We keep getting asked by small monumental and worktop masons for something between an angle grinder and a €40,000 edging line. I want us to build a rail-guided wet edge grinder for stone slabs, with a powered pass along the edge. Figure on 12 a year. Materials, bought parts and shop hours should stay under €8,500 each.

Slabs are 600 mm to 1 m wide, up to 2.5 m long and 60 mm thick, 300 kg at most, and come off trolleys with a 750 mm deck. The edge should come out square over its full thickness, and straight within 1 mm over 2.5 m on the last light pass. Stone up to 30 mm thick also needs bevels and sill falls up to 7 degrees. The shops already own 125 mm diamond cup wheels with M14 thread, up to 2 kg; allow 7.3 N m at the wheel and a 200 N push against the stone. The pass should reach 2.5 m/min, adjustable, and turn round by itself at the ends of whatever slab is on.

The machine, with everything that trails from it, gets a bay 5 m by 2.5 m and has to weigh under 450 kg so a small forklift can place it. Supply is 400 V three-phase, 16 A, with 2.5 kW of motors in total. Water comes at 3 bar on a G1/2 connection; use no more than 10 litres a minute, because the settling tanks are small. The floor drains. Everything gets wet and gritty, so IP44 at least, and whoever stands at either end or at the grinding head must be able to stop it.

The designer's answer:

The first question is what moves. A 2.5 m table travelling past a fixed wheel needs its own length plus about 2.6 m of travel, so 5.1 m in a 5 m bay. It would also drive 300 kg of stone to and fro. I leave the slab still and run the head behind it. The bench becomes 4,150 mm long, and the carriage has 3,000 mm between its buffers.

**Where the stone pushes**

The slab lies on two table tubes, 380 mm apart, with their tops at 750 mm for the trolleys. They are 100 x 50 x 2.5 mm tube laid flat. Carried only at the ends, one tube with the whole 3,000 N spread along it would sag more than 35 mm. Middle legs would cure that but add feet to level. Instead, braces rise at 30 degrees from the end frames to two cross bearers, which cuts the longest span to 1,700 mm. With all 3,000 N spread over that span of one tube, the moment is 3,000 x 1,700 / 8 = 640 N m. That gives about 51 MPa and 2.9 mm of sag.

The bearers run on to the front guide tube and are welded to it. The 200 N push then goes from slab to table, through the bearers and back to the rails, without first passing through the end frames. Between bearers the guide tubes bow about 0.15 mm sideways and the table tubes 0.05 mm.

The mass limit settles the wall. There are 26 m of this tube in the frame. A 5 mm wall adds about 132 kg to an estimated 390 kg, which breaks 450 kg. Only the end cross beams, which carry the drive at one end and hold the chain's tensioner at the other, get 5 mm.

At twelve a year, castings and their patterns make no sense against the cost aim. The frame is S235, sawn square wherever possible, welded and painted. Most plates are laser-cut. Holes that must line up are reamed or bored after welding.

**Rails that live in slurry**

Profile guides would need machined seats along 4 m of welded tube, and seals that survive grit. Both work against the €8,500. I use cold-formed 50 x 25 x 4 channels on upright 100 x 50 guide tubes. A bright steel angle, back upward, is set to a taut wire and stitch welded on the front rail. Two V wheels follow it. Two plain wheels on the rear rail leave the 290 mm gauge free, so the rails need not be parallel to a tenth. The wheels are turned C45 on sealed 6202 bearings, with rubber wipers ahead of them.

I estimate 90 kg on the wheels: about 620 N on the front rail and 265 N on the rear. A 120 N pull on the tilt handle, 640 mm above the rails, would already lift the rear wheels. One bearing under each rail's top flange stops that. A hard 300 N pull loads the rear one with about 400 N, and an eccentric pin takes out the play.

Straightness is the hard target. Tube and rail acting together have I of about 2.4 million mm⁴. At mid-span the front rail could sink 0.9 mm more than the rear. With the wheel 165 mm above the rails, that leans it 0.5 mm toward the stone. The full 200 N leans it back by 0.3 mm. A light last pass pushes less, but the errors in setting the ridge come on top, and so does whatever the slab's weight does to the front guide tube through the bearers.

**The pass**

A rack would put the feed motor on the carriage, with one more power cable to trail. A chain keeps it on the frame. The chain is 08B-1, in a trough between the rails, sliding on HDPE strips under aluminium covers. A 0.25 kW motor through an 80:1 worm turns a 15-tooth sprocket at 17 rpm, which gives 3.3 m/min; an inverter sets lower speeds.

Grinding drag is 7.3 N m / 0.0625 m = 117 N. With rolling, wipers and chain I allow 300 N. The drive gives about 2 kN, and its clutch slips at 65 N m / 0.0305 m = 2.1 kN. That is far more than the pass needs, so the ends of the stroke matter. Two dogs clamp anywhere on the front rail to suit the slab. A rod switch at each end of the carriage turns it back about 100 mm short of its dog. If a switch fails, a rubber buffer stops the carriage and the clutch slips.

**Setting the wheel by hand**

The spindle motor is 2.2 kW at 2,870 rpm, so 7.3 N m, and drives straight through a jaw coupling. A belt would only add a guard and a wear part. The stainless spindle has its own bearings in an aluminium nose, so wheel thrust stays off the motor. Water is aimed at the wheel's rim from outside, which avoids a rotating seal. A 3.2 mm orifice should pass 6.7 to 9.2 litres a minute at 3 bar, depending on how the jet fills its 6 mm length. One of 3.5 mm could pass 11, which is over the limit.

The head slides on two 25 mm chromed rods for 90 mm of infeed. The motor and nose slide on two more for 80 mm of height. Sintered bushes are cheaper than ball bushings and tolerate hand speeds and dirt. Both screws are M16 x 2 in bronze nuts: 2 mm a turn, and self-locking. Fully lowered, the wheel reaches 2.5 mm below the table top, so the lower corner of the slab is ground too.

For bevels the cradle tips up to 8 degrees on two pins, placed close under the head's centre of weight. A second friction joint keeps it from dropping when the clamp is opened. Four disc springs, nested in pairs, press with about 1,490 N on two faces at 110 mm radius; at a friction of 0.25 that is 82 N m. I estimate that the weight can turn the head with 35 N m. Stacked singly, the springs would give 41 N m, too thin a margin for wet faces; the doubled drag must still be tested wet. The price is a heavier tilt: against the weight it takes up to (82 + 35) / 0.56 = 209 N at the handle. A screw resting on a pad brings the wheel back to square.

**Building and keeping it running**

The frame is welded and painted first. Gearmotor, chain and covers follow, then the carriage rolls on from the far end. The cradle is pinned in, and the head's rods pass through its blocks before the rear yoke closes them. Chain slack is taken up at one draw bolt. A wheel change needs a bar through the spindle's cross hole and the keeper screw out.

Two cables and the hose trail on the floor behind the bench and rise to a post on the carriage. A cable carrier would cost more and fill with slurry. The price is something to step over. People will trip on it, so it all has to hang from an overhead rail, whose posts have to be worked out.

**Against the brief**

- Slab length: met. The switches allow over 2.9 m of travel; a 2.5 m edge with run-off needs about 2.63 m.
- Thickness: met. The hood clears the table by 87 mm level, and by about 46 mm at full tilt and full infeed.
- Width, 600 mm to 1 m: missed for the widest slabs. The slab reaches both tubes, but at full infeed its weight stays only 45 mm inside the front one's outer edge, and someone leaning on it could tip it. A third tube is needed farther forward, with the bearers worked out for it. Its load levers the front guide tube up. A full load on the present front tube already lifts with 1,500 x 200 / 540 = 556 N at each bearer, about 2.2 mm at mid-span if the braces didn't resist. The lift has to be worked out with the new bearers, and straightness then tested with a heavy 1 m slab on.
- Load of 300 kg and 750 mm height: met. Against the 235 MPa of S235, a table tube sees 51 MPa, and a bearer 3,000 x 200 / 12,400 = 48 MPa even with the whole slab's weight on it at the front tube.
- Bevel: met, 8 degrees.
- Squareness and 1 mm straightness: to be tested.
- Wheel fit, 7.3 N m and 2.5 kW: met, with an M14 spindle and 2.45 kW of motors.
- 400 V, 16 A: met. Spindle motor, inverter and 24 V supply draw about 4.6 + 1.5 + 0.2 = 6.3 A.
- Holding a 200 N push: missed as drawn for light slabs. It takes two screw clamps, which are to come with the machine and go on every slab but aren't in the model yet. There is no fence, and with the 117 N of drag along the edge the stone feels about 230 N, so at a friction of 0.4 a loose slab under about 60 kg would slide. Near the end of a long slab only about 0.41 of the friction resists the push, so a loose one under 200 / (0.41 x 0.4 x 9.81) = 124 kg would swing round. The clamps open 200 mm and grip the slab's two ends to the front table tube, clear of the bearers, with rubber on the stone and a hardwood block across the tube's underside. Screwed up to 2 kN, each holds 0.4 x 2,000 = 800 N. On a slab only 600 mm long, with the clamps 480 mm apart, the push at one end puts 200 x 540 / 480 = 225 N on the nearer clamp and the drag turns the slab with another 117 x 585 / 480 = 143 N. With the clamp's half of the drag along the edge that makes about 370 N.
- Feed: met, 3.3 m/min, reversing by itself.
- Bay: met for the machine, at about 4.37 x 1.40 m. With hose and cables laid out behind it, as now, it takes about 4.4 x 2.0 m; how their slack hangs from the overhead rail at both ends of travel is to be tested.
- Mass: met as drawn, on the 390 kg estimate, of which the parts are 378 kg, cables and hose about 6 kg and the clamps about 4 kg. A third tube like the other two adds about 23 kg, which leaves 37 kg for the other changes; their mass has to be added up before release.
- Water: G1/2 met, flow not shown. With an orifice of 3.2 mm the upper end of the estimate is 11 x (3.2 / 3.5)² = 9.2 litres a minute, only 8% below the limit of 10. It has to be measured at 3 bar, and the orifice made smaller if it passes too much.
- IP44: to be tested as a whole; the mains inlet and the front of the main switch are rated at just IP44, with no margin.
- Stopping: met at both ends, missed at the head for someone across a wide slab. Each end frame has an emergency stop on its outside. The near one sits in the 200 mm gap between control box and drive guard, because the box covers the beam farther forward; its button lies 80 mm behind the box's lid, within a hand's reach. The one on the carriage is close for someone beside or behind the head, but about 1.2 m away across a 1 m slab, beyond arm's reach; a pull cord overhead along the front has to stop it too, clear of slabs coming off the trolley and within reach past their overhang of up to 0.46 m. Its supports have to be worked out.
- €8,500: not costed; materials, bought parts and shop hours must be priced before release. Sawn tube, channel rails, plain bushes and stock motors serve it.

Two more weak spots remain. A finger can still reach the moving chain hanger through the slot under the covers. The hanger runs through most of that slot, so a second cover has to keep fingers out along its path too, from below as well as above, and still let the slurry off; the reach left has to be worked out. The hood stays up when the wheel goes down, so it catches less spray at the lowest settings. It needs a skirt that follows the wheel down.

**Open points**

None of these changes is in the model yet.

- Holding up release: third tube with its bearers, overhead rail, pull cord along the front, hanger cover, slab clamps, hood skirt. The cost, and the mass with these changes, have to be worked out too.

design.py (build123d, millimetres) builds the pieces and their assembly, and ends with product, the parts list, where each made piece names the folder of its shop programs. Its other words: bodies: what moves as one, the first standing still; joins: how the copies of a body hold; joints: a tree, each at 0 in the pose drawn; after: joints that move first; holds_by: the pair that keeps a setting, or hand, or load; stops: copies that meet at the end of a range; couples: gears, screws, belts and cables; followers: pushed along until they touch; cables: drawn only; order: each copy with the way it comes from, and how far; show: about six seconds of the product at work; carries: the load of its use; yearly: how many are made in a year; spec: the ratings, loads, sizes and flows of such a product; drives: what moves each axis; tools: tool points with their payload; unit: two parts of one bought reducer or screw. Part 1 of 5:

FILE: design.py
"""Rail-guided wet edge grinder for stone slabs: X along the bench, Y to the rear, Z up."""

import math

from build123d import *


# ---------------------------------------------------------------- bench
LENGTH, TABLE_Z = 4150, 750
TUBE_W, TUBE_H, TUBE_WALL, TUBE_R = 100, 50, 2.5, 5
PLUG_T = CAP_T = 3
TABLE_Y = (50, 430)
FOOT_L, FOOT_W, FOOT_T, FOOT_OUT = 170, 40, 20, 10
TAB_L, TAB_HOLE, TAB_HOLE_AT = 55, 14, 35  # for M12 floor anchors
BASE_X, BASE_Y = 60, (-90, 1160)
BASE_TOP = FOOT_T + TUBE_H
LEG_X, REAR_POST_Y = 85, 1025
CROSS_TOP = 565
BEARER_X, BEARER_OUT = 1225, 80
BRACE_Y, BRACE_ANGLE = 250, 30
BRACE_PAD_W, BRACE_PAD_T, BRACE_PAD_L = 25, 8, 104
STRINGER_Z = 330
RAIL_Y, RAIL_END = (790, 1080), 10
RAIL_L = LENGTH - 2 * RAIL_END
RAIL_H, RAIL_W, RAIL_WALL = 50, 25, 4  # cold-formed channel EN 10162, whose flanges are parallel; without its corner radii
RIDGE_LEG, RIDGE_WALL = 15, 3  # a bright angle, back up on the front rail, guides the V wheels without play
MID_Y = sum(RAIL_Y) / 2
GUIDE_TOP = CROSS_TOP + TUBE_W
RAIL_TOP = GUIDE_TOP + RAIL_H
RIDGE_TOP = RAIL_TOP + (RIDGE_LEG + RIDGE_WALL) / math.sqrt(2)
GUIDE_GAP = RAIL_Y[1] - RAIL_Y[0] - TUBE_H
END_FACE = LEG_X - TUBE_H / 2  # outer face of the near legs
UNDER_TABLE = TABLE_Z - TUBE_H
BRACE_RUN = BEARER_X - TUBE_W / 2 - (BASE_X + TUBE_W / 2)

# Sawn sections: (width, height, wall, corner radius), length.
FRAME_TUBE, SQUARE_TUBE = (TUBE_W, TUBE_H, TUBE_WALL, TUBE_R), (TUBE_H, TUBE_H, TUBE_WALL, TUBE_R)
TABLE_TUBE = FRAME_TUBE, LENGTH - 2 * PLUG_T
GUIDE_TUBE = FRAME_TUBE, LENGTH - 2 * (RAIL_END + PLUG_T)
BASE_BEAM = FRAME_TUBE, BASE_Y[1] - BASE_Y[0] - 2 * CAP_T
FRONT_LEG = FRAME_TUBE, UNDER_TABLE - BASE_TOP
TABLE_POST = FRAME_TUBE, UNDER_TABLE - CROSS_TOP
CROSS_WALL = 5  # the drive plate hangs on this wall
HEAVY_TUBE = TUBE_W, TUBE_H, CROSS_WALL, 1.5 * CROSS_WALL
CROSS_BEAM = HEAVY_TUBE, RAIL_Y[1] + TUBE_H / 2 - TUBE_W
REAR_POST = FRAME_TUBE, CROSS_TOP - TUBE_W - BASE_TOP
BEARER = FRAME_TUBE, BEARER_OUT + RAIL_Y[0] - TUBE_H / 2
BEARER_HANGER = FRAME_TUBE, UNDER_TABLE - TUBE_H - CROSS_TOP
TABLE_TIE = FRAME_TUBE, TABLE_Y[1] - TABLE_Y[0] - TUBE_W
BRACE = (TUBE_H, TUBE_W, TUBE_WALL, TUBE_R), BRACE_RUN / math.cos(math.radians(BRACE_ANGLE))
STRINGER = SQUARE_TUBE, LENGTH - 2 * BASE_X - TUBE_W
DRIVE_POST = SQUARE_TUBE, CROSS_TOP - TUBE_W - BASE_TOP

# ---------------------------------------------------------------- feed drive
SHELF_X, SHELF_Y, SHELF_TOP, SHELF_T = (-190, END_FACE), (730, 950), 140, 10
SHELF_STUB = SQUARE_TUBE, SHELF_TOP - SHELF_T - BASE_TOP
STUB_Y = 915
DRIVE_X, DRIVE_Y = -95, 865  # the reducer's upright output, and the middle of the chain
WORM_OFFSET, WORM_Z, WORM_RATIO, WORM_FLANGE_Y = 50, 85, 80, 100
REDUCER_FOOT_T, REDUCER_SEAT_Z = 14, 60
REDUCER_HOLES = [(x, y) for x in (-57, 107) for y in (-52, 52)]
PITCH, TEETH, ROLLER_D, PLATE_H, CHAIN_IN, CHAIN_W = 12.7, 15, 8.51, 11.8, 7.75, 17  # ISO 606 08B-1
PITCH_R = PITCH / 2 / math.sin(math.pi / TEETH)
TOOTH_T, SPROCKET_OD, SPROCKET_HUB, SPROCKET_L = 7.2, 66, 45, 28
LINKS = 644
CHAIN_SPAN = (LINKS - TEETH) / 2 * PITCH
IDLER_X = DRIVE_X + CHAIN_SPAN
TOOTH_STEP = 360 / TEETH
TRACK_X, TRACK_Z, TRACK_W, TRACK_H, TRACK_WALL = (END_FACE, 3790), 604, 90, 20, 2.5  # a trough
STRIP_W, STRIP_T, STRIP_L, STRIP_OFF, STRIP_SET = 35, 8, 3700, 24.5, 5  # a wear strip under each strand
STRIP_SCREW_AT, STRIP_SCREW_OFF = 20, 10  # it is held at one end and free to grow
TRACK_FLOOR = TRACK_Z + TRACK_WALL
CHAIN_Z = TRACK_FLOOR + STRIP_T + CHAIN_W / 2
COVERS, COVER_L, COVER_Y, COVER_T, COVER_R, COVER_LIP = 3, 1332, (804, 965), 2, 3, 18  # keep slurry and hands off chain and buffers
COVER_SCREWS, COVER_POST_W = (COVER_L / 4, 3 * COVER_L / 4), 12
COVER_POST_H = GUIDE_TOP - TRACK_FLOOR
DRIVE_PLATE_Z, DRIVE_PLATE_T = 545, 10  # closes the guard from below
DRIVE_PLATE_X, DRIVE_PLATE_Y, SHAFT_CLEAR = (-158, END_FACE), (616, 949), 40
UNIT_BOLTS, UNIT_FLANGE_T = 99, 14  # UCFL205
SHAFT_D, SHAFT_KEY, KEY_L, LONG_KEY_L = 25, (8, 7, 4), 25, 50  # keys DIN 6885: width, height, depth in the shaft
SHAFT_FIT, PRESS_FIT = 0.02, 0.02  # the press is the middle of N7; those bearings also sit against a shoulder
HUB_MID = SPROCKET_L / 2 - TOOTH_T / 2  # from the teeth to the middle of the hub
DRIVE_SHAFT_Z = SHELF_TOP + REDUCER_SEAT_Z, CHAIN_Z + 8
DRIVE_KEYS = ((SHELF_TOP + 120, LONG_KEY_L), (CHAIN_Z - HUB_MID, KEY_L))  # height of the middle, length
GUARD_X, GUARD_Y, GUARD_TOP, GUARD_H, GUARD_T, GUARD_R = (-145, 56), (610, 955), GUIDE_TOP, 185, 2, 2
GUARD_SLANT, GUARD_TONGUE, GUARD_TONGUE_H = 10, 190, 85
PILLARS, PILLAR_D, PILLAR_STUD, PILLAR_FLATS, PILLAR_FLAT_L = ((-122, 935), (-10, 740)), 16, 12, 13, 10
PILLAR_L = GUARD_TOP - GUARD_T - DRIVE_PLATE_Z - DRIVE_PLATE_T
SHIELD_T, SHIELD_TOP, CHAIN_GAP = 3, 662, 4  # closes the guard toward the bench
FORK_X, FORK_W, FORK_T, FORK_GAP, FORK_HOLE = (-65, 85), 90, 6, 25, 12.5  # its plates and front block cover the idler's nips
FORK_BLOCK_W, FORK_BLOCK_L = 40, 20
DRAW_PLATE_H, DRAW_PLATE_T = 100, 15  # takes both strands' pull, 5 kN at most
DRAW_X, DRAW_ROD_L = LENGTH - LEG_X - DRAW_PLATE_T / 2, 125

# ---------------------------------------------------------------- carriage (U runs along X from its middle)
CARRIAGE_X, HALF, PLATE_T, FEED_RANGE = 1700, 270, 12, (-1000, 2000)
CHEEK_IN, CARRIAGE_Z, CHEEK_WAIST, FLOOR_T = 110, 674, 710, 6  # the waist lets the lowered motor pass
DRAINS, DRAIN_W, DRAIN_L = ((-115, 910), (115, 910)), 120, 100
WHEEL_U, WHEEL_D, WHEEL_W, WHEEL_WEB_D = 228, 72, 36, 30
WHEEL_Z = RAIL_TOP + WHEEL_D / 2
VEE_D, VEE_RELIEF, VEE_ROOT_D = 66, 3, 2 * (WHEEL_Z - RIDGE_TOP)
B6202, B6205, B6206 = (15, 35, 11), (25, 52, 15), (30, 62, 16)  # bore, outside, width
STUD_D, STUD_L, COLLAR_D, COLLAR_FLATS, CLIP_END = 12, 31, 20, 17, 3
AXLE_COLLAR = RAIL_Y[1] - WHEEL_W / 2 - (MID_Y + CHEEK_IN + PLATE_T)
AXLE_END = AXLE_COLLAR + WHEEL_W + CLIP_END
ECCENTRIC, ECCENTRIC_COLLAR = 1, 14
ROLLER_Z = RAIL_TOP - RAIL_WALL - B6202[1] / 2
WHEEL_GUARD_R, WHEEL_GUARD_T, WHEEL_GUARD_W, WHEEL_GUARD_LEG = 38, 4, 46, 20
HUB_CAP_D, HUB_CAP_T = 74, 2
WIPER_W, WIPER_H, WIPER_T, WIPER_HOLES, WIPER_HOLE_Z, WIPER_SET = 40, 33, 4, 22, 24, 3
PIVOT_Y, PIVOT_Z, HORN_R, SADDLE_TOP, QUADRANT_TOP = 850, 795, 25, 792, 820  # the pivot lies under the head's centre of weight
PIVOT_BUSH = (15, 21, 15, 27, 3)  # bore, outside, length, flange, its thickness
LUG_T, LUG_W, LUG_FACE, LUG_HOLE_Z, LUG_TOP, LUG_STEP = 1.6, 11, 8.9, 15, 21, 2 * PITCH  # bent lugs on three outer links of the chain
HANGER_W, HANGER_L, HANGER_SCREWS, HANGER_BLOCK_W = 120, 100, 90, 30  # it reaches under the cover from the rear
HANGER_X = DRIVE_X + (round((CARRIAGE_X - DRIVE_X) / PITCH - 0.5) + 0.5) * PITCH  # between two rollers
HANGER_Y, HANGER_Z = DRIVE_Y + PITCH_R + LUG_FACE, CHAIN_Z + LUG_HOLE_Z
HANGER_BLOCK_H = CARRIAGE_Z - HANGER_Z - PLATE_T / 2
POST_W, POST_WALL, POST_Y, POST_Z = 40, 4, 895, (730, 1185)
POST = (POST_W, POST_W, POST_WALL, 1.5 * POST_WALL), POST_Z[1] - POST_Z[0]
POST_U = HALF + POST_W / 2
BOOM_W, BOOM_WALL, BOOM_Z, BOOM_CAP_T, CABLE_HOLE = 30, 3, 1160, 6, 16
BOOM = (BOOM_W, BOOM_W, BOOM_WALL, 4.5), 90
BOOM_CLIPS = (50, 75)  # they take the pull of the spindle motor's cable
CONDUIT_AT, CONDUIT_HOLE, CONDUIT_NUT_T = (1012, 695), 17, 6  # takes the near switch's lead through the carriage
MANIFOLD_L, MANIFOLD_OUT_AT, ORIFICE_D = 70, 20, 3.2  # passes 9.2 litres a minute at most, at 3 bar
STATION_W, STATION_H, STATION_D, STATION_Z, STATION_SCREWS = 66, 115, 85, 1138, (1092, 1128)
POST_EARTH_Z = sum(STATION_SCREWS) / 2  # the carriage's own earth, inside the station
CLIP_AT, CLIP_R, CLIP_T, CLIP_REACH = (7, 975), 7, 2, 14  # holds the switches' leads
G12, G14, G12_PITCH, G14_PITCH = 20.955, 13.157, 1.814, 1.337  # ISO 228 G1/2 and G1/4
GLAND_D, GLAND_PITCH = 20, 1.5

# ---------------------------------------------------------------- ends of the stroke
BUFFER_D, BUFFER_H, BUFFER_Y, BRACKET_W, BRACKET_H = 40, 40, 937, 40, 55  # they meet the hanger, under the cover
STOP_X = [HANGER_X + end + s * (HANGER_W / 2 + BUFFER_H + PLATE_T / 2) for end, s in zip(FEED_RANGE, (-1, 1))]
RUNGS, RUNG_W, RUNG_T = 5, 40, 12  # the first and the last carry the buffers
RUNG_X = [STOP_X[0] + k * (STOP_X[1] - STOP_X[0]) / (RUNGS - 1) for k in range(RUNGS)]
SWITCH_ARM_W, SWITCH_ARM_T, SWITCH_ARM_L = 30, 8, 120  # the carriage turns back 100 short of the dog, so that no hand is caught
SWITCH_AT, SWITCH_Y, SWITCH_Z, SWITCH_HOLES, SWITCH_D = 100, 855, 706, 20, 25
FEELER_AT, FEELER_Z, FEELER_D, FEELER_L, FEELER_SWING = 28, 34, 4, 70, 50  # the switch opens at 20 degrees, after 15 mm
DOG_L, DOG_W, DOG_H, DOG_SLOT, DOG_DEEP, DOG_SCREW_Z = 50, 45, 45, 26, 28, 12  # a dog clamps anywhere on the front rail, to suit the slab
OVERRUN = 40  # from the feeler's first touch to the buffer, with the dogs set for the longest stroke
DOG_X = [CARRIAGE_X + end + s * (HALF + SWITCH_AT + FEELER_AT + FEELER_D / 2 - OVERRUN + DOG_L / 2) for end, s in zip(FEED_RANGE, (-1, 1))]
PANIC_Y, PANIC_W, PANIC_H, PANIC_SEAT, PANIC_SCREWS = 510, 68, 53, 6, ((-20, -27), (20, 27))  # an emergency stop outside on each end frame, the near one between control box and drive guard

# ---------------------------------------------------------------- cradle
TILT_RANGE, INFEED_RANGE, HEIGHT_RANGE = (-8, 0), (-45, 45), (-70, 10)  # lowered, the wheel reaches below the table's top
TILT = math.radians(-TILT_RANGE[0])
CRADLE_Y, CRADLE_TOP, CRADLE_T, END_PLAY = (850, 925), 710, 20, 0.2
FRICTION_D, FRICTION_T, EAR_FLOAT = 32, 4, 3  # the far ear is located by its friction washers, the near one floats on its pin
CRADLE_U = (PLATE_T + PIVOT_BUSH[4] + EAR_FLOAT - HALF, HALF - PLATE_T - FRICTION_T)
EAR_R, EAR_ARM_Z, EAR_REAR, EAR_TOP = 20, 755, 1024, 850
PIN_L, PIN_HEAD_D, PIN_HEAD_T, RUN_FIT = 30, 22, 4, 0.04
# Two bolts of the far ear run in arcs of the quadrant plate: one drags with 80 N m, so that the head stays where the lever leaves it, and one clamps
DRAG_R, CLAMP_R, QUADRANT_BOLT = 110, 160, 10
DISC_SPRING, DISC_SPRINGS, DISC_FITTED = (10.2, 20, 0.8), 4, 0.95  # DIN 2093 B 20: bore, outside, thickness; 1.35 high when free
DISC_PAIR = DISC_FITTED + DISC_SPRING[2]  # two nested springs press twice as hard
ROD_U, ROD_Z, ROD_D, ROD_SPIGOT_D, ROD_SPIGOT_L = 150, 830, 25, 20, 11
BLOCK_W, BLOCK_Y, SLIDE_BUSH = 50, (960, 1080), (25, 32, 25)  # each pair of blocks is bored in one setting, after welding
BLOCK_L = BLOCK_Y[1] - BLOCK_Y[0]
STOP_COLLAR_D, STOP_COLLAR_L = 40, 14
LEAD_D, LEAD_PITCH, JOURNAL_D = 16, 2, 12
NUT_D, NUT_L, NUT_FLANGE_D, NUT_FLANGE_T, NUT_SCREWS = 24, 20, 48, 6, 36
NUT_BRACKET_R, NUT_REACH = 25, 40
# The angle screw is the rest to which the head returns: backed off against its stop pin, it leaves the wheel square to the table
ANGLE_U, ANGLE_Y, ANGLE_NUT_Z, PAD_W, PAD_TOP = CRADLE_U[0] + PLATE_T + NUT_REACH, 962, 826, 30, 790
PAD_H = PAD_TOP - CARRIAGE_Z - FLOOR_T
ANGLE_SHANK, TIP_L, TIP_D, TIP_FLAT = 76, 34, 12, 10
ANGLE_DROP = math.floor((PIVOT_Z - PAD_TOP) * (1 / math.cos(TILT) - 1) * 10 + (ANGLE_Y - PIVOT_Y - TIP_FLAT / 2) * math.tan(TILT) * 10) / 10
HANDWHEEL_D, HANDWHEEL_T, HANDWHEEL_HUB, HANDWHEEL_L, HANDLE_R, CROSS_PIN_D, CROSS_PIN_AT = 100, 10, 28, 24, 40, 4, 7

# ---------------------------------------------------------------- head
SCREW_BUSH = (12, 18, 20, 24, 3)  # longer than its plate is thick: the bush alone sets a screw's end play
SCREW_RELIEF, SCREW_COLLAR_D, SCREW_COLLAR_L, SCREW_JOURNAL = 6, 24, 6, SCREW_BUSH[2] + END_PLAY + HANDWHEEL_L
INFEED_Z, INFEED_NUT_Y, INFEED_THREAD = ROD_Z + BLOCK_W / 2 + NUT_REACH, 1027, 145
SPINDLE_Z, MOTOR_Y = 880, 800  # the motor's flange face
YOKE_Y = BLOCK_Y[1] - INFEED_RANGE[0]
ARM_R, YOKE_TOP = 25, 880
LEVER_D, LEVER_WALL, LEVER_Z, LEVER_RISE, LEVER_R, LEVER_BEND, LEVER_REACH = 33.7, 2.6, 810, 280, 210, 78, 290
BAR_D, BAR_WALL, BAR_L, GRIP_D, GRIP_L = 25, 2.5, 390, 33, 125
WALL_HALF, WALL_Y, WALL_Z, WALL_T, WALL_R, WALL_DEEP, WALL_NOTCH_R = 275, 746, (850, 1030), 2, 2, 44, 50
WALL_SCREWS = [(u, z) for u in (-120, 120) for z in (875, 940)]
HOSE_HOLE, HOSE_HOLE_AT = 24, (20, 1007)
# The upright slide behind the splash wall: motor and spindle go down to the slab, wall and hood stay above it
BRIDGE_Y, BRIDGE_TOP = WALL_Y + WALL_T + PLATE_T, 990  # its rear face
LIFT_U, LIFT_Y, LIFT_BLOCK_Z = 110, BRIDGE_Y + 2 + BLOCK_W / 2, 835
LIFT_FOOT, LIFT_HEAD = LIFT_BLOCK_Z + HEIGHT_RANGE[0], LIFT_BLOCK_Z + BLOCK_L + HEIGHT_RANGE[1]  # the faces that stop the blocks
HEIGHT_U, HEIGHT_Y, HEIGHT_NUT_Z, HEIGHT_THREAD = 125, LIFT_Y + BLOCK_W / 2 + NUT_REACH, 930, 112  # fingers on its crank clear the terminal box by 25
ROD_L = YOKE_Y - BRIDGE_Y
HOOD_R, HOOD_T, HOOD_TOP, HOOD_W, HOOD_ANGLE, HOOD_FLANK, HOOD_CORNER = 262, 3, 1038, 170, 55, 105, 30
HOOD_Z = HOOD_TOP - HOOD_T - HOOD_R  # centre of the arch
HOOD_BRACKET_W, HOOD_BRACKET_T, HOOD_BRACKET_L, HOOD_SCREW_AT = 20, 6, 90, 70
HOOD_SCREW_ANGLE, HOOD_SCREW_DOWN = 32, 15

# IEC 60072 motors: flange, its thickness, bolt circle, hole, spigot, its height, neck, shaft, its length, key width, top, length, body, length, box height, box, way of its gland.
SPINDLE_MOTOR = dict(p=140, la=14, m=115, hole=8, n=95, t=3, neck=140, d=24, e=50, f=8, ga=27, key=40, ac=174, lb=283, ad=134, box=98, entry=(0, 0, -1))
FEED_MOTOR = dict(p=160, la=10, m=130, hole=10, n=110, t=3.5, neck=105, d=14, e=30, f=5, ga=16, key=20, ac=138, lb=213, ad=125, box=94, entry=(-1, 0, 0))

# Spindle and nose, measured forward from the motor's flange face
HUB_D, HUB_L, HUB_GAP, HUB_SEAT, HUB_KEY, HUB_KEY_L = 40, 25, 16, 20, (6, 6, 3.5), 20  # jaw coupling, size 19
SPINDLE_START = SPINDLE_MOTOR["e"] + HUB_GAP
REAR_BEARING, FRONT_BEARING, SPINDLE_SHOULDER, SEAT_FIT = 95, 138, 180, 0.01  # the seats are k6
NECK_D, SLINGER_AT, TOMMY_AT, TOMMY_D = 36, 166, 174, 6  # a bar in the cross hole holds the spindle for a wheel change
NOSE_D, NOSE_START, NOSE_FLANGE_T, DRAIN_D, DRAIN_AT = 88, 5, 12, 5, 70
NOSE_COVER_T, NOSE_COVER_PILOT, NOSE_COVER_RECESS, NOSE_COVER_SCREWS = 6, 5, 55, 75
NOSE_END = FRONT_BEARING + B6206[2] + NOSE_COVER_PILOT
WHEEL_THREAD, CUP_D, CUP_HUB, CUP_FACE = 14, 125, 18, 210
SPINDLE_END = SPINDLE_SHOULDER + CUP_HUB - 0.5  # the keeper washer bears on the wheel
JET_FLAT, JET_AT, JET_W, JET_H, JET_L, JET_PORT_AT, JET_SCREW_AT, JET_SCREWS, WATERWAY = 41, 65, 30, 40, 47, 15, 38, 20, 8
NOZZLE_R, NOZZLE_BEND, NOZZLE_L, NOZZLE_DIP = 48, 136, 40, 15  # aimed at the rim, where it enters the stone
# Circlips DIN 471: groove, ring, slot, width, lug, plier hole, gap, width of a lug.
CLIP_15, CLIP_25, CLIP_30 = (14.3, 1, 1.1, 2.2, 3.6, 1.7, 3.3, 3.4), (23.9, 1.2, 1.3, 3, 4.4, 2, 4.2, 4), (28.6, 1.5, 1.6, 3.5, 5, 2, 4.2, 4)

# ---------------------------------------------------------------- control box (its own axes: to the front, up, out from the back)
BOX_W, BOX_H, BOX_D, LID_D, BOX_WALL, BOX_R = 400, 330, 98, 47, 3, 8
BOX_Y, BOX_Z = 210, 498
STRAP_W, STRAP_T, STRAP_L, BOX_SCREW_X, BOX_SCREW_Y = 30, 10, 310, 170, 140
LID_SCREWS, LID_NOTCH_D = [(x, y) for y in (153, -153) for x in (-150, 150)], 14
PANEL_X, PANEL_W, PANEL_H, PANEL_T, PANEL_Z = -5, 290, 270, 4, 12
PANEL_SCREWS = [(PANEL_X + x, y) for x in (-135, 135) for y in (-125, 125)]
DIN_X, DIN_Y, DIN_L, DIN_SCREWS = 35, (60, -70), 190, 170
INVERTER_AT, INVERTER_SCREWS = (-108, 40), 140
MAIN_SWITCH_Y, MAIN_SWITCH_Z, MAIN_SWITCH_SCREWS, KNOB_Y, KNOB_Z = 65, 46, 76, -10, 50
PANEL_EARTH, FRAME_EARTH, EARTH_HOLE, EARTH_WASHER, EARTH_LUG_T = (-110, -75), (BOX_SCREW_X, -95), 20, (4.3, 8, 0.5), 0.8
GLANDS_X, GLANDS_Z = (90, -85, -120, -178), 80
INLET_Y, INLET_Z, INLET_SCREWS = -90, 52, 60

LEAD_IN = 0.5
CLEAR = {4: 4.5, 5: 5.5, 6: 6.6, 8: 9, 10: 11, 12: 13.5}  # ISO 273 clearance holes
COARSE = {4: 0.7, 5: 0.8, 6: 1, 8: 1.25, 10: 1.5, 12: 1.75, 14: 2, 16: 2}
LOW, HIGH = (Align.CENTER, Align.CENTER, Align.MIN), (Align.CENTER, Align.CENTER, Align.MAX)
X, Y, Z, NX, NY, NZ = (1, 0, 0), (0, 1, 0), (0, 0, 1), (-1, 0, 0), (0, -1, 0), (0, 0, -1)


def place(origin, z=Z, x=None):
    """A piece's origin, and where its own z and x point."""
    return Location(Plane(origin, x_dir=x or (Y if abs(z[0]) == 1 else X), z_dir=z))


def thread_pitch(d):
    return {**COARSE, G12: G12_PITCH, G14: G14_PITCH, GLAND_D: GLAND_PITCH}[d]


def polar(radius, angle):
    return radius * math.cos(math.radians(angle)), radius * math.sin(math.radians(angle))


def drilled(part, holes):
    """Holes as (mouth, direction, diameter, depth)."""
    with BuildPart() as piece:
        add(part)
        for mouth, way, d, depth in holes:
            with Locations(place(mouth, way, Plane(mouth, z_dir=way).x_dir)):
                Cylinder(d / 2, depth, align=LOW, mode=Mode.SUBTRACT)
    return piece.part


def seated(plate, seats, holes=()):
    """A plate with its fitting holes, chamfered at both mouths, and its other holes."""
    with BuildPart() as piece:
        add(drilled(plate, [*seats, *holes]))
        for (x, y, top), _, d, _ in seats:
            with Locations(place((x, y, top), NZ), Pos(x, y)):
                Cone(d / 2 + LEAD_IN, d / 2, LEAD_IN, align=LOW, mode=Mode.SUBTRACT)
    return piece.part


def turned(outline):
    """A body about z from its half section as (diameter, z)."""
    with BuildPart() as piece:
        with BuildSketch(Plane.XZ):
            Polygon(*[(d / 2, z) for d, z in outline], align=None)
        revolve(axis=Axis.Z)
    return piece.part


def ring(bore, outside, width):
    return turned([(bore, 0), (outside, 0), (outside, width), (bore, width)])


def tube(section, length):
    w, h, wall, r = section
    with BuildPart() as piece:
        with BuildSketch():
            RectangleRounded(w, h, r)
            RectangleRounded(w - 2 * wall, h - 2 * wall, r - wall, mode=Mode.SUBTRACT)
        extrude(amount=length)
    return piece.part


def bar(w, h, length):
    with BuildPart() as piece:
        Box(w, h, length, align=LOW)
    return piece.part


def channel(w, h, wall, length):
    with BuildPart() as piece:
        with BuildSketch():
            Rectangle(w, h, align=(Align.CENTER, Align.MIN))
            with Locations((0, wall)):
                Rectangle(w - 2 * wall, h, align=(Align.CENTER, Align.MIN), mode=Mode.SUBTRACT)
        extrude(amount=length)
    return piece.part


def angle(leg, wall, length):
    with BuildPart() as piece:
        with BuildSketch():
            Rectangle(leg, wall, align=Align.MIN)
            Rectangle(wall, leg, align=Align.MIN)
        extrude(amount=length / 2, both=True)
    return piece.part


def through(points, d, thickness):
    """Holes down through a plate that lies on z = 0."""
    return [((x, y, thickness), NZ, d, thickness) for x, y in points]


# ================================================================ bench
def make_table_tube():
    return tube(*TABLE_TUBE)


def make_guide_tube():
    return tube(*GUIDE_TUBE)


def make_base_beam():
    return tube(*BASE_BEAM)


def make_front_leg():
    return tube(*FRONT_LEG)


def make_table_post():
    return tube(*TABLE_POST)


CROSS_BEAM_TAPS = [((up, TUBE_H / 2, PANIC_Y + along - TUBE_W), NY, 4, CROSS_WALL) for along, up in PANIC_SCREWS]


def make_cross_beam():
    return drilled(tube(*CROSS_BEAM), CROSS_BEAM_TAPS)


def make_rear_post():
    return tube(*REAR_POST)


def make_bearer():
    return tube(*BEARER)


def make_bearer_hanger():
    return tube(*BEARER_HANGER)


def make_table_tie():
    return tube(*TABLE_TIE)


def make_stringer():
    return tube(*STRINGER)


def make_drive_post():
    return tube(*DRIVE_POST)


def make_shelf_stub():
    return tube(*SHELF_STUB)


def make_rung():
    return bar(RUNG_W, RUNG_T, GUIDE_GAP)


def make_brace():
    section, length = BRACE
    upright = (-math.sin(math.radians(BRACE_ANGLE)), 0, math.cos(math.radians(BRACE_ANGLE)))  # both ends stand plumb in the frame
    with BuildPart() as brace:
        with Locations((0, 0, -TUBE_H)):
            add(tube(section, length + 2 * TUBE_H))
        split(bisect_by=Plane((0, 0, 0), z_dir=upright), keep=Keep.TOP)
        split(bisect_by=Plane((0, 0, length), z_dir=upright), keep=Keep.BOTTOM)
    return brace.part


def make_brace_pad():
    return bar(BRACE_PAD_W, BRACE_PAD_T, BRACE_PAD_L)


def make_rail():
    return channel(RAIL_H, RAIL_W, RAIL_WALL, RAIL_L)


def make_rail_ridge():
    return angle(RIDGE_LEG, RIDGE_WALL, RAIL_L)


TRACK_TAPS = [((s * (STRIP_OFF - STRIP_SCREW_OFF), TRACK_WALL, STRIP_SET + STRIP_SCREW_AT), NY, 4, TRACK_WALL) for s in (-1, 1)]


def make_chain_track():
    return drilled(channel(TRACK_W, TRACK_H, TRACK_WALL, TRACK_X[1] - TRACK_X[0]), TRACK_TAPS)


STRIP_HOLES = [((STRIP_SCREW_OFF, STRIP_T / 2, STRIP_SCREW_AT), NY, CLEAR[4], STRIP_T)]


def make_wear_strip():
    return drilled(bar(STRIP_W, STRIP_T, STRIP_L), STRIP_HOLES)


COVER_POST_TAPS = [((0, 0, COVER_POST_H), NZ, 6, 14)]


def make_cover_post():
    return drilled(bar(COVER_POST_W, COVER_POST_W, COVER_POST_H), COVER_POST_TAPS)


def make_foot():
    return bar(FOOT_W, FOOT_T, FOOT_L)


TAB_HOLES = [((0, FOOT_T / 2, TAB_HOLE_AT), NY, TAB_HOLE, FOOT_T)]


def make_anchor_tab():
    return drilled(bar(FOOT_W, FOOT_T, TAB_L), TAB_HOLES)


def make_end_cap():
    with BuildPart() as cap:
        with BuildSketch():
            RectangleRounded(TUBE_W, TUBE_H, TUBE_R)
        extrude(amount=CAP_T)
    return cap.part


STRAP_TAPS = [((0, STRAP_T / 2, STRAP_L / 2 + s * BOX_SCREW_Y), NY, 6, STRAP_T) for s in (-1, 1)] + [((0, STRAP_T / 2, STRAP_L / 2 + FRAME_EARTH[1]), NY, 4, STRAP_T)]


def make_box_strap():
    return drilled(bar(STRAP_W, STRAP_T, STRAP_L), STRAP_TAPS)


def plate_outline(xs, ys, r):
    with BuildSketch() as outline:
        with Locations((sum(xs) / 2, sum(ys) / 2)):
            RectangleRounded(xs[1] - xs[0], ys[1] - ys[0], r)
    return outline.sketch


# ================================================================ feed drive
SHELF_TAPS = through([(DRIVE_X + x, DRIVE_Y + y) for x, y in REDUCER_HOLES], 8, SHELF_T)


def make_shelf():
    with BuildPart() as shelf:
        extrude(plate_outline(SHELF_X, SHELF_Y, 3), amount=SHELF_T)
    return drilled(shelf.part, SHELF_TAPS)


DRIVE_UNIT_BOLTS = [(DRIVE_X, DRIVE_Y + s * UNIT_BOLTS / 2) for s in (-1, 1)]
DRIVE_PLATE_TAPS = through(PILLARS, 8, DRIVE_PLATE_T)


def make_drive_plate():
    with BuildPart() as plate:
        with BuildSketch():
            add(plate_outline(DRIVE_PLATE_X, DRIVE_PLATE_Y, 3))
            with Locations((DRIVE_X, DRIVE_Y)):
                Circle(SHAFT_CLEAR / 2, mode=Mode.SUBTRACT)
            with Locations(*DRIVE_UNIT_BOLTS):
                Circle(CLEAR[12] / 2, mode=Mode.SUBTRACT)
        extrude(amount=DRIVE_PLATE_T)
    return drilled(plate.part, DRIVE_PLATE_TAPS)


def keyway(d, key, middle, length):
    """The metal that a keyway takes from the +x side of a shaft."""
    width, _, deep = key
    with BuildPart() as cut:
        with BuildSketch(Plane.YZ.offset(d / 2 - deep)):
            with Locations((0, middle)):
                SlotOverall(length, width, rotation=90)
        extrude(amount=2 * deep)
    return cut.part


DRIVE_SHAFT_D, DRIVE_SHAFT_L = SHAFT_D - SHAFT_FIT, DRIVE_SHAFT_Z[1] - DRIVE_SHAFT_Z[0]
DRIVE_SHAFT_OUTLINE = [(0, 0), (DRIVE_SHAFT_D - 2, 0), (DRIVE_SHAFT_D, 1), (DRIVE_SHAFT_D, DRIVE_SHAFT_L - 1), (DRIVE_SHAFT_D - 2, DRIVE_SHAFT_L), (0, DRIVE_SHAFT_L)]


def make_drive_shaft():
    with BuildPart() as shaft:
        add(turned(DRIVE_SHAFT_OUTLINE))
        for z, length in DRIVE_KEYS:
            add(keyway(SHAFT_D, SHAFT_KEY, z - DRIVE_SHAFT_Z[0], length), mode=Mode.SUBTRACT)
    return shaft.part


PILLAR_OUTLINE = [(0, -PILLAR_STUD), (6.4, -PILLAR_STUD), (8, 0.8 - PILLAR_STUD), (8, -2.5), (6.2, -2.5), (6.2, 0), (PILLAR_D, 0), (PILLAR_D, PILLAR_L), (0, PILLAR_L)]
PILLAR_TAPS = [((0, 0, PILLAR_L), NZ, 8, 18)]


def make_guard_pillar():
    with BuildPart() as pillar:
        add(turned(PILLAR_OUTLINE))
        with Locations((0, 0, PILLAR_L)):
            with GridLocations(0, PILLAR_FLATS + 4, 1, 2):  # spanner flats
                Box(PILLAR_D, 4, PILLAR_FLAT_L, align=HIGH, mode=Mode.SUBTRACT)
    return drilled(pillar.part, PILLAR_TAPS)


def folded_edge(start, end, outward, angle_deg, t, r, outline):
    """A flange bent down from the edge start-end of a sheet that lies on z = 0 to -t; its outline is (along the edge, down from the bend)."""
    edge = Vector(end) - Vector(start)
    hinge = Axis(Vector(start) - Vector(0, 0, t + r), Vector(Z).cross(Vector(outward)))
    flat = Plane(start, x_dir=edge.normalized(), z_dir=edge.normalized().cross(Vector(outward)))
    with BuildPart() as leg:
        with BuildSketch(flat):
            Polygon(*outline, align=None)
        extrude(amount=t, dir=NZ)
    with BuildPart() as flange:
        with BuildSketch(Plane(start, x_dir=edge.normalized(), z_dir=edge.normalized().cross(Vector(NZ)))):
            Rectangle(edge.length, t, align=Align.MIN)
        revolve(axis=hinge, revolution_arc=angle_deg)
        add(leg.part.rotate(hinge, angle_deg))
    return flange.part


def guard_blank():
    """The guard's top, and its three flanges as (start, end, outward, angle, outline)."""
    bend = GUARD_T + GUARD_R
    x0, x1, y0, y1 = GUARD_X[0] + bend, GUARD_X[1], GUARD_Y[0] + bend, GUARD_Y[1] - bend
    near, far = RAIL_Y[0] - TUBE_H / 2 - 3, RAIL_Y[0] + TUBE_H / 2 + 3  # round the front guide tube
    with BuildSketch() as top:
        Polygon((x0, y0), (GUARD_TONGUE, y0), (GUARD_TONGUE, near), (RAIL_END - 3, near), (RAIL_END - 3, far), (x1, far), (x1, y1), (x0, y1), align=None)
        with Locations(*PILLARS):
            Circle(CLEAR[8] / 2, mode=Mode.SUBTRACT)
    deep, lip = GUARD_H - bend, GUARD_TONGUE_H - bend
    lean = deep * math.tan(math.radians(GUARD_SLANT))
    slope = deep / math.cos(math.radians(GUARD_SLANT))
    return top.sketch, [
        ((x0, y0, 0), (GUARD_TONGUE, y0, 0), NY, 90, [(0, 0), (GUARD_TONGUE - x0, 0), (GUARD_TONGUE - x0, lip), (x1 - x0, lip), (x1 - x0, deep), (-lean, deep)]),
        ((x0, y1, 0), (x1, y1, 0), Y, 90, [(0, 0), (x1 - x0, 0), (x1 - x0, deep), (-lean, deep)]),
        ((x0, y0, 0), (x0, y1, 0), NX, 90 - GUARD_SLANT, [(0, 0), (y1 - y0, 0), (y1 - y0, slope), (0, slope)]),
    ]


def folded(face, flanges, t, r):
    with BuildPart() as sheet:
        extrude(face, amount=t, dir=NZ)
        for start, end, outward, bend, outline in flanges:
            add(folded_edge(start, end, outward, bend, t, r, outline))
    return sheet.part


def make_drive_guard():
    return folded(*guard_blank(), GUARD_T, GUARD_R)


def cover_blank():
    """One length of the chain cover: its front edge lies on the guide tube, its lip hangs at the rear."""
    bend, run = COVER_T + COVER_R, COVER_L - 1
    front, rear, deep = COVER_Y[0], COVER_Y[1] - bend, COVER_LIP - bend
    with BuildSketch() as top:
        Polygon((0, front), (run, front), (run, rear), (0, rear), align=None)
        with Locations(*[(x, DRIVE_Y) for x in COVER_SCREWS]):
            SlotCenterToCenter(4, CLEAR[6], mode=Mode.SUBTRACT)
    return top.sketch, [((0, rear, 0), (run, rear, 0), Y, 90, [(0, 0), (run, 0), (run, deep), (0, deep)])]


def make_chain_cover():
    return folded(*cover_blank(), COVER_T, COVER_R)


def make_chain_shield():
    with BuildPart() as shield:
        with BuildSketch():
            add(plate_outline(DRIVE_PLATE_Y, (DRIVE_PLATE_Z + DRIVE_PLATE_T, SHIELD_TOP), 1))
            with Locations((RAIL_Y[0], CROSS_TOP + TUBE_W / 2)):  # round the front guide tube
                RectangleRounded(TUBE_H, TUBE_W, 1, mode=Mode.SUBTRACT)
            with Locations((DRIVE_Y, CHAIN_Z)):
                with GridLocations(2 * PITCH_R, 0, 2, 1):  # a window for each strand
                    RectangleRounded(PLATE_H + 2 * CHAIN_GAP, CHAIN_W + 2 * CHAIN_GAP, 2, mode=Mode.SUBTRACT)
        extrude(amount=SHIELD_T)
    return shield.part


def make_fork_plate():
    with BuildPart() as plate:
        with BuildSketch():
            add(plate_outline(FORK_X, (-FORK_W / 2, FORK_W / 2), 10))
            Circle(FORK_HOLE / 2, mode=Mode.SUBTRACT)
        extrude(amount=FORK_T)
    return plate.part


FORK_TAPS = through([(0, 0)], 12, FORK_BLOCK_L)


def make_fork_block():
    return drilled(bar(FORK_BLOCK_W, FORK_GAP, FORK_BLOCK_L), FORK_TAPS)


DRAW_HOLES = [((CHAIN_Z - CROSS_TOP - DRAW_PLATE_H / 2, DRAW_PLATE_T / 2, DRIVE_Y - MID_Y + GUIDE_GAP / 2), NY, CLEAR[12], DRAW_PLATE_T)]


def make_draw_plate():
    return drilled(bar(DRAW_PLATE_H, DRAW_PLATE_T, GUIDE_GAP), DRAW_HOLES)


BRACKET_TAPS = [((0, PLATE_T / 2, HANGER_Z - TRACK_Z), NY, 8, PLATE_T)]


def make_stop_bracket():
    return drilled(bar(BRACKET_W, PLATE_T, BRACKET_H), BRACKET_TAPS)


DOG_TAPS = [((0, -DOG_W / 2, DOG_SCREW_Z), Y, 6, (DOG_W - DOG_SLOT) / 2)]


def make_trip_dog():
    with BuildPart() as dog:
        Box(DOG_L, DOG_W, DOG_H, align=LOW)
        Box(DOG_L, DOG_SLOT, DOG_DEEP, align=LOW, mode=Mode.SUBTRACT)
    return drilled(dog.part, DOG_TAPS)


# ================================================================ carriage
CHEEK_REAMS = through([(-WHEEL_U, WHEEL_Z), (WHEEL_U, WHEEL_Z), (ECCENTRIC, ROLLER_Z)], STUD_D, PLATE_T)


def make_cheek():
    lobe = HALF - WHEEL_U
    with BuildPart() as cheek:
        with BuildSketch() as outline:
            add(plate_outline((-HALF, HALF), (CARRIAGE_Z, CHEEK_WAIST), 2))
            for u in (-WHEEL_U, WHEEL_U):
                add(plate_outline((u - lobe, u + lobe), (CARRIAGE_Z, WHEEL_Z + lobe + 3), 2))
            fillet([v for v in outline.vertices() if abs(v.Y - CHEEK_WAIST) < 0.1 and abs(v.X) < WHEEL_U], 8)
        extrude(amount=PLATE_T)
    return seated(cheek.part, CHEEK_REAMS)


END_PLATE_REAMS = through([(PIVOT_Y, PIVOT_Z)], PIVOT_BUSH[1], PLATE_T)
END_PLATE_Y = MID_Y - CHEEK_IN, MID_Y + CHEEK_IN


def end_plate_outline(top):
    with BuildSketch() as outline:
        add(plate_outline(END_PLATE_Y, (CARRIAGE_Z, top), 2))
        add(plate_outline((PIVOT_Y - HORN_R, PIVOT_Y + HORN_R), (CARRIAGE_Z, PIVOT_Z + HORN_R), 15))
        with Locations(CONDUIT_AT):
            Circle(CONDUIT_HOLE / 2, mode=Mode.SUBTRACT)
    return outline.sketch


def make_end_plate():
    with BuildPart() as plate:
        extrude(end_plate_outline(SADDLE_TOP), amount=PLATE_T)
    return seated(plate.part, END_PLATE_REAMS)


def make_quadrant_plate():
    play = (CLEAR[QUADRANT_BOLT] - QUADRANT_BOLT) / 2
    with BuildPart() as plate:
        with BuildSketch():
            add(end_plate_outline(QUADRANT_TOP))
            for r, beyond in ((DRAG_R, -math.degrees(play / DRAG_R)), (CLAMP_R, 1)):  # the drag bolt's arc ends the tilt
                with BuildLine(mode=Mode.PRIVATE) as arc:
                    CenterArc((PIVOT_Y, PIVOT_Z), r, TILT_RANGE[0] - 1, 1 - TILT_RANGE[0] + beyond)
                SlotArc(arc.edge(), CLEAR[QUADRANT_BOLT], mode=Mode.SUBTRACT)
        extrude(amount=PLATE_T)
    return seated(plate.part, END_PLATE_REAMS)


HANGER_BOLTS = [(HANGER_X - CARRIAGE_X + s * HANGER_SCREWS / 2, HANGER_Y + HANGER_L - HANGER_BLOCK_W / 2) for s in (-1, 1)]


def make_carriage_floor():
    with BuildPart() as floor:
        with BuildSketch():
            with Locations((0, MID_Y)):
                Rectangle(2 * (HALF - PLATE_T), 2 * CHEEK_IN)
            with Locations(*DRAINS):  # slurry drains onto the chain cover and off its rear edge
                RectangleRounded(DRAIN_W, DRAIN_L, 20, mode=Mode.SUBTRACT)
            with Locations(*HANGER_BOLTS):
                Circle(CLEAR[10] / 2, mode=Mode.SUBTRACT)
        extrude(amount=FLOOR_T)
    return floor.part


WHEEL_GUARD_TAPS = [((WHEEL_GUARD_R + WHEEL_GUARD_T, RAIL_TOP + WIPER_HOLE_Z - WHEEL_Z, s * WIPER_HOLES / 2), NX, 4, WHEEL_GUARD_T + 1) for s in (-1, 1)]


def make_wheel_guard():
    with BuildPart() as guard:
        with BuildSketch():
            for r, mode in ((WHEEL_GUARD_R + WHEEL_GUARD_T, Mode.ADD), (WHEEL_GUARD_R, Mode.SUBTRACT)):
                with Locations((0, -r)):
                    SlotCenterToCenter(2 * r, 2 * r, rotation=90, mode=mode)
            with Locations((0, -WHEEL_GUARD_LEG)):
                Rectangle(4 * WHEEL_GUARD_R, 4 * WHEEL_GUARD_R, align=(Align.CENTER, Align.MAX), mode=Mode.SUBTRACT)
        extrude(amount=WHEEL_GUARD_W / 2, both=True)
    return drilled(guard.part, WHEEL_GUARD_TAPS)


def make_hub_cap():
    return ring(CLEAR[4], HUB_CAP_D, HUB_CAP_T)


def wiper(notch):
    with BuildPart() as blade:
        with BuildSketch():
            add(plate_outline((-WIPER_W / 2, WIPER_W / 2), (0, WIPER_H), 2))
            if notch:
                Polygon((-notch, 0), (notch, 0), (0, notch), align=None, mode=Mode.SUBTRACT)
            with Locations((-WIPER_HOLES / 2, WIPER_HOLE_Z), (WIPER_HOLES / 2, WIPER_HOLE_Z)):
                SlotCenterToCenter(WIPER_SET, CLEAR[4], rotation=90, mode=Mode.SUBTRACT)  # it is set down on the rail
        extrude(amount=WIPER_T)
    return blade.part


def make_wiper():
    return wiper(0)


def make_ridge_wiper():
    return wiper(RIDGE_TOP - RAIL_TOP)


SWITCH_ARM_TAPS = [((s * SWITCH_HOLES / 2, SWITCH_ARM_T / 2, SWITCH_AT), NY, 4, SWITCH_ARM_T) for s in (-1, 1)]


def make_switch_arm():
    return drilled(bar(SWITCH_ARM_W, SWITCH_ARM_T, SWITCH_ARM_L), SWITCH_ARM_TAPS)


def make_angle_pad():
    return bar(PAD_W, PAD_W, PAD_H)


def wheel_bore():
    """Two 6202 seats with a shoulder between them, from the top face down."""
    seat, deep = B6202[1] - PRESS_FIT, B6202[2]
    return [(seat + 1, WHEEL_W), (seat, WHEEL_W - 0.5), (seat, WHEEL_W - deep), (WHEEL_WEB_D, WHEEL_W - deep), (WHEEL_WEB_D, deep), (seat, deep), (seat, 0.5), (seat + 1, 0)]


def tread(d):
    return [(d - 2, 0), (d, 1), (d, WHEEL_W - 1), (d - 2, WHEEL_W)]


VEE_FLANK = [(VEE_D, (VEE_D - VEE_ROOT_D) / 2), (VEE_ROOT_D + VEE_RELIEF, VEE_RELIEF / 2), (VEE_ROOT_D - VEE_RELIEF, VEE_RELIEF / 2)]  # from the middle; 90 degrees, relieved at the root


def make_guide_wheel():
    groove = [(d, WHEEL_W / 2 - z) for d, z in VEE_FLANK] + [(d, WHEEL_W / 2 + z) for d, z in VEE_FLANK[::-1]]
    return turned(tread(VEE_D)[:2] + groove + tread(VEE_D)[2:] + wheel_bore())


def make_plain_wheel():
    return turned(tread(WHEEL_D) + wheel_bore())


STUD_THREAD_END = -PLATE_T - 0.5
STUD_OUTLINE = [(0, -STUD_L), (STUD_D - 2.4, -STUD_L), (STUD_D, 1.2 - STUD_L), (STUD_D, -PLATE_T), (STUD_D - SHAFT_FIT, -PLATE_T), (STUD_D - SHAFT_FIT, 0)]


def journal_outline(collar, seat):
    """From the collar out: the bearing seat and its circlip groove."""
    d, (groove, _, slot, *_) = B6202[0], CLIP_15
    clip = collar + seat
    return [(d, collar), (d, clip), (groove, clip), (groove, clip + slot), (d, clip + slot), (d, clip + CLIP_END - 0.5), (d - 1, clip + CLIP_END), (0, clip + CLIP_END)]


def stud(collar, seat, offset):
    with BuildPart() as pin:
        add(turned([*STUD_OUTLINE, (COLLAR_D, 0), (COLLAR_D, collar), (0, collar)]))
        with Locations((0, 0, collar / 2)):
            with GridLocations(0, COLLAR_FLATS + 4, 1, 2):  # spanner flats
                Box(COLLAR_D, 4, collar, mode=Mode.SUBTRACT)
        with Locations((-offset, 0, 0)):
            add(turned([(0, collar), *journal_outline(collar, seat)]))
    return pin.part


AXLE_TAPS = [((0, 0, AXLE_END), NZ, 4, 9)]


def make_wheel_axle():
    return drilled(stud(AXLE_COLLAR, WHEEL_W, 0), AXLE_TAPS)


def make_eccentric_pin():
    return stud(ECCENTRIC_COLLAR, B6202[2], ECCENTRIC)


HANGER_TAPS = [*[((s * HANGER_SCREWS / 2, PLATE_T / 2, HANGER_L - HANGER_BLOCK_W / 2), NY, 10, PLATE_T) for s in (-1, 1)], *[((k * LUG_STEP, 0, 0), Z, 4, 10) for k in (-1, 0, 1)]]


def make_chain_hanger():
    return drilled(bar(HANGER_W, PLATE_T, HANGER_L), HANGER_TAPS)


HANGER_BLOCK_HOLES = [((0, HANGER_BLOCK_H / 2, (HANGER_W + s * HANGER_SCREWS) / 2), NY, CLEAR[10], HANGER_BLOCK_H) for s in (-1, 1)]


def make_hanger_block():
    return drilled(bar(HANGER_BLOCK_W, HANGER_BLOCK_H, HANGER_W), HANGER_BLOCK_HOLES)


POST_HOLES = [((0, POST_W / 2, BOOM_Z - POST_Z[0]), NY, CABLE_HOLE, POST_W),
              *[((0, -side * POST_W / 2, z - POST_Z[0]), (0, side, 0), d, POST_WALL) for z in STATION_SCREWS for side, d in ((1, CLEAR[5]), (-1, 10))]]  # the screws pass the rear wall
POST_TAPS = [((u, -POST_W / 2, z - POST_Z[0]), Y, 4, POST_WALL) for u, z in (CLIP_AT, (0, POST_EARTH_Z))]


def make_post():
    return drilled(tube(*POST), POST_HOLES + POST_TAPS)


BOOM_TAPS = [((-BOOM_W / 2, 0, z), X, 4, BOOM_WALL) for z in BOOM_CLIPS]


def make_boom():
    return drilled(tube(*BOOM), BOOM_TAPS)


BOOM_CAP_TAPS = through([(0, 0)], GLAND_D, BOOM_CAP_T)


def make_boom_cap():
    with BuildPart() as cap:
        with BuildSketch():
            RectangleRounded(BOOM_W, BOOM_W, BOOM[0][3])
        extrude(amount=BOOM_CAP_T)
    return drilled(cap.part, BOOM_CAP_TAPS)


MANIFOLD_TAPS = [((0, 0, MANIFOLD_L), NZ, G12, 14), ((-POST_W / 2, 0, MANIFOLD_OUT_AT), X, G14, 10)]
MANIFOLD_HOLES = [((0, 0, MANIFOLD_L), NZ, 8, MANIFOLD_L - MANIFOLD_OUT_AT + 7), ((-POST_W / 2, 0, MANIFOLD_OUT_AT), X, ORIFICE_D, POST_W / 2 - 1)]


def make_water_manifold():
    return drilled(bar(POST_W, POST_W, MANIFOLD_L), MANIFOLD_TAPS + MANIFOLD_HOLES)


# ================================================================ cradle
def make_cradle_plate():
    return bar(CRADLE_Y[1] - CRADLE_Y[0], CRADLE_T, CRADLE_U[1] - CRADLE_U[0])


def make_cradle_web():
    top = ROD_Z - BLOCK_W / 2
    with BuildPart() as web:
        with BuildSketch():
            Polygon((CRADLE_Y[0], CRADLE_TOP), (CRADLE_Y[1], CRADLE_TOP), (BLOCK_Y[1], top - 10), (BLOCK_Y[1], top), (BLOCK_Y[0], top), (CRADLE_Y[0], CRADLE_TOP + 10), align=None)
        extrude(amount=PLATE_T)
    return web.part


DRAG_AT, CLAMP_AT = [tuple(Vector(PIVOT_Y, PIVOT_Z) + Vector(polar(r, TILT_RANGE[0])))[:2] for r in (DRAG_R, CLAMP_R)]
EAR_REAMS = through([(PIVOT_Y, PIVOT_Z)], PIVOT_BUSH[0], PLATE_T)
EAR_TAPS = [((PIVOT_Y, PIVOT_Z + EAR_R, PLATE_T / 2), NY, 6, EAR_R - PIVOT_BUSH[0] / 2 + 0.7), *through([DRAG_AT, CLAMP_AT], QUADRANT_BOLT, PLATE_T)]

def make_cradle_ear():
    horn = ANGLE_Y - 2 * NUT_BRACKET_R
    with BuildPart() as ear:
        with BuildSketch() as outline:
            Polygon((CRADLE_Y[0], CRADLE_TOP), (CRADLE_Y[1], CRADLE_TOP), (CRADLE_Y[1], EAR_ARM_Z), (EAR_REAR, EAR_ARM_Z), (EAR_REAR, EAR_TOP), (horn, EAR_TOP), (horn, PIVOT_Z), (PIVOT_Y - EAR_R, PIVOT_Z), align=None)
            fillet([v for v in outline.vertices() if v.X >= horn and v.Y > CRADLE_TOP], 10)
            with Locations((PIVOT_Y, PIVOT_Z)):
                Circle(EAR_R)
        extrude(amount=PLATE_T)
    return seated(ear.part, EAR_REAMS, EAR_TAPS)


def lug(r, reach):
    """A plate that is round about its hole, on a straight foot."""
    with BuildPart() as plate:
        with BuildSketch():
            Circle(r)
            Rectangle(2 * r, reach, align=(Align.CENTER, Align.MAX))
        extrude(amount=PLATE_T)
    return plate.part


NUT_BRACKET_REAMS = through([(0, 0)], NUT_D, PLATE_T)
NUT_BRACKET_TAPS = through([(0, s * NUT_SCREWS / 2) for s in (-1, 1)], 5, PLATE_T)


def make_nut_bracket():
    return seated(lug(NUT_BRACKET_R, NUT_REACH), NUT_BRACKET_REAMS, NUT_BRACKET_TAPS)


def make_friction_washer():
    return ring(CLEAR[QUADRANT_BOLT] - 0.5, FRICTION_D, FRICTION_T)


PIN_D = PIVOT_BUSH[0] - RUN_FIT
PIN_OUTLINE = [(0, -PIN_L), (PIN_D - 2, -PIN_L), (PIN_D, 1 - PIN_L), (PIN_D, 0), (PIN_HEAD_D, 0), (PIN_HEAD_D, PIN_HEAD_T - 1), (PIN_HEAD_D - 2, PIN_HEAD_T), (0, PIN_HEAD_T)]


def make_pivot_pin():
    return turned(PIN_OUTLINE)


def make_slide_block():
    with BuildPart() as block:
        Box(BLOCK_W, BLOCK_W, BLOCK_L, align=LOW)
        Cylinder(SLIDE_BUSH[1] / 2, BLOCK_L, align=LOW, mode=Mode.SUBTRACT)
        chamfer(block.edges().filter_by(GeomType.CIRCLE), LEAD_IN)
    return block.part


NUT_HOLES = [((0, s * NUT_SCREWS / 2, NUT_FLANGE_T), NZ, CLEAR[5], NUT_FLANGE_T) for s in (-1, 1)]
NUT_OUTLINE = [(NUT_D - 1, -NUT_L), (NUT_D - RUN_FIT, 0.5 - NUT_L), (NUT_D - RUN_FIT, 0), (NUT_FLANGE_D, 0), (NUT_FLANGE_D, NUT_FLANGE_T)]


def make_lead_nut():
    return drilled(turned([(LEAD_D, -NUT_L), *NUT_OUTLINE, (LEAD_D, NUT_FLANGE_T)]), NUT_HOLES)


def cross_pin_hole(z, d):
    return [((d / 2, 0, z), NX, CROSS_PIN_D, d)]


def journal_end(length):
    d = JOURNAL_D - RUN_FIT
    return [(d, 0), (d, length - 0.5), (d - 1, length), (0, length)]


ANGLE_OUTLINE = [(0, -ANGLE_SHANK), (TIP_FLAT, -ANGLE_SHANK), (TIP_D, 1 - ANGLE_SHANK), (TIP_D, TIP_L - 2 - ANGLE_SHANK), (LEAD_D, TIP_L - ANGLE_SHANK), (LEAD_D, 0), *journal_end(HANDWHEEL_L)]
STOP_PIN_Z = ANGLE_NUT_Z - NUT_FLANGE_T - CROSS_PIN_D / 2 - PAD_TOP - ANGLE_SHANK  # drilled at assembly, with the wheel set square
ANGLE_HOLES = cross_pin_hole(CROSS_PIN_AT, JOURNAL_D) + cross_pin_hole(STOP_PIN_Z, TIP_D)


def make_angle_screw():
    return drilled(turned(ANGLE_OUTLINE), ANGLE_HOLES)


THREAD_START = -SCREW_COLLAR_L - SCREW_RELIEF
SCREW_HOLES = cross_pin_hole(SCREW_JOURNAL - HANDWHEEL_L + CROSS_PIN_AT, JOURNAL_D)  # drilled with the handwheel, over a feeler gauge


def lead_screw_outline(thread):
    tip = THREAD_START - thread
    return [(0, tip), (LEAD_D - 3, tip), (LEAD_D, tip + 1.5), (LEAD_D, THREAD_START), (LEAD_D - 3, THREAD_START), (LEAD_D - 3, -SCREW_COLLAR_L),
            (SCREW_COLLAR_D, -SCREW_COLLAR_L), (SCREW_COLLAR_D, 0), *journal_end(SCREW_JOURNAL)]


def make_height_screw():
    return drilled(turned(lead_screw_outline(HEIGHT_THREAD)), SCREW_HOLES)


def make_infeed_screw():
    return drilled(turned(lead_screw_outline(INFEED_THREAD)), SCREW_HOLES)


HANDWHEEL_HOLES = cross_pin_hole(CROSS_PIN_AT, HANDWHEEL_HUB)
HANDWHEEL_TAPS = [((0, HANDLE_R, HANDWHEEL_L), NZ, 6, HANDWHEEL_T)]
HANDWHEEL_BACK = HANDWHEEL_L - HANDWHEEL_T
HANDWHEEL_OUTLINE = [(HANDWHEEL_HUB, 0), (HANDWHEEL_HUB, HANDWHEEL_BACK), (HANDWHEEL_D - 4, HANDWHEEL_BACK), (HANDWHEEL_D, HANDWHEEL_BACK + 2), (HANDWHEEL_D, HANDWHEEL_L - 2), (HANDWHEEL_D - 4, HANDWHEEL_L)]


def make_handwheel():
    return drilled(turned([(JOURNAL_D, 0), *HANDWHEEL_OUTLINE, (JOURNAL_D, HANDWHEEL_L)]), HANDWHEEL_HOLES + HANDWHEEL_TAPS)
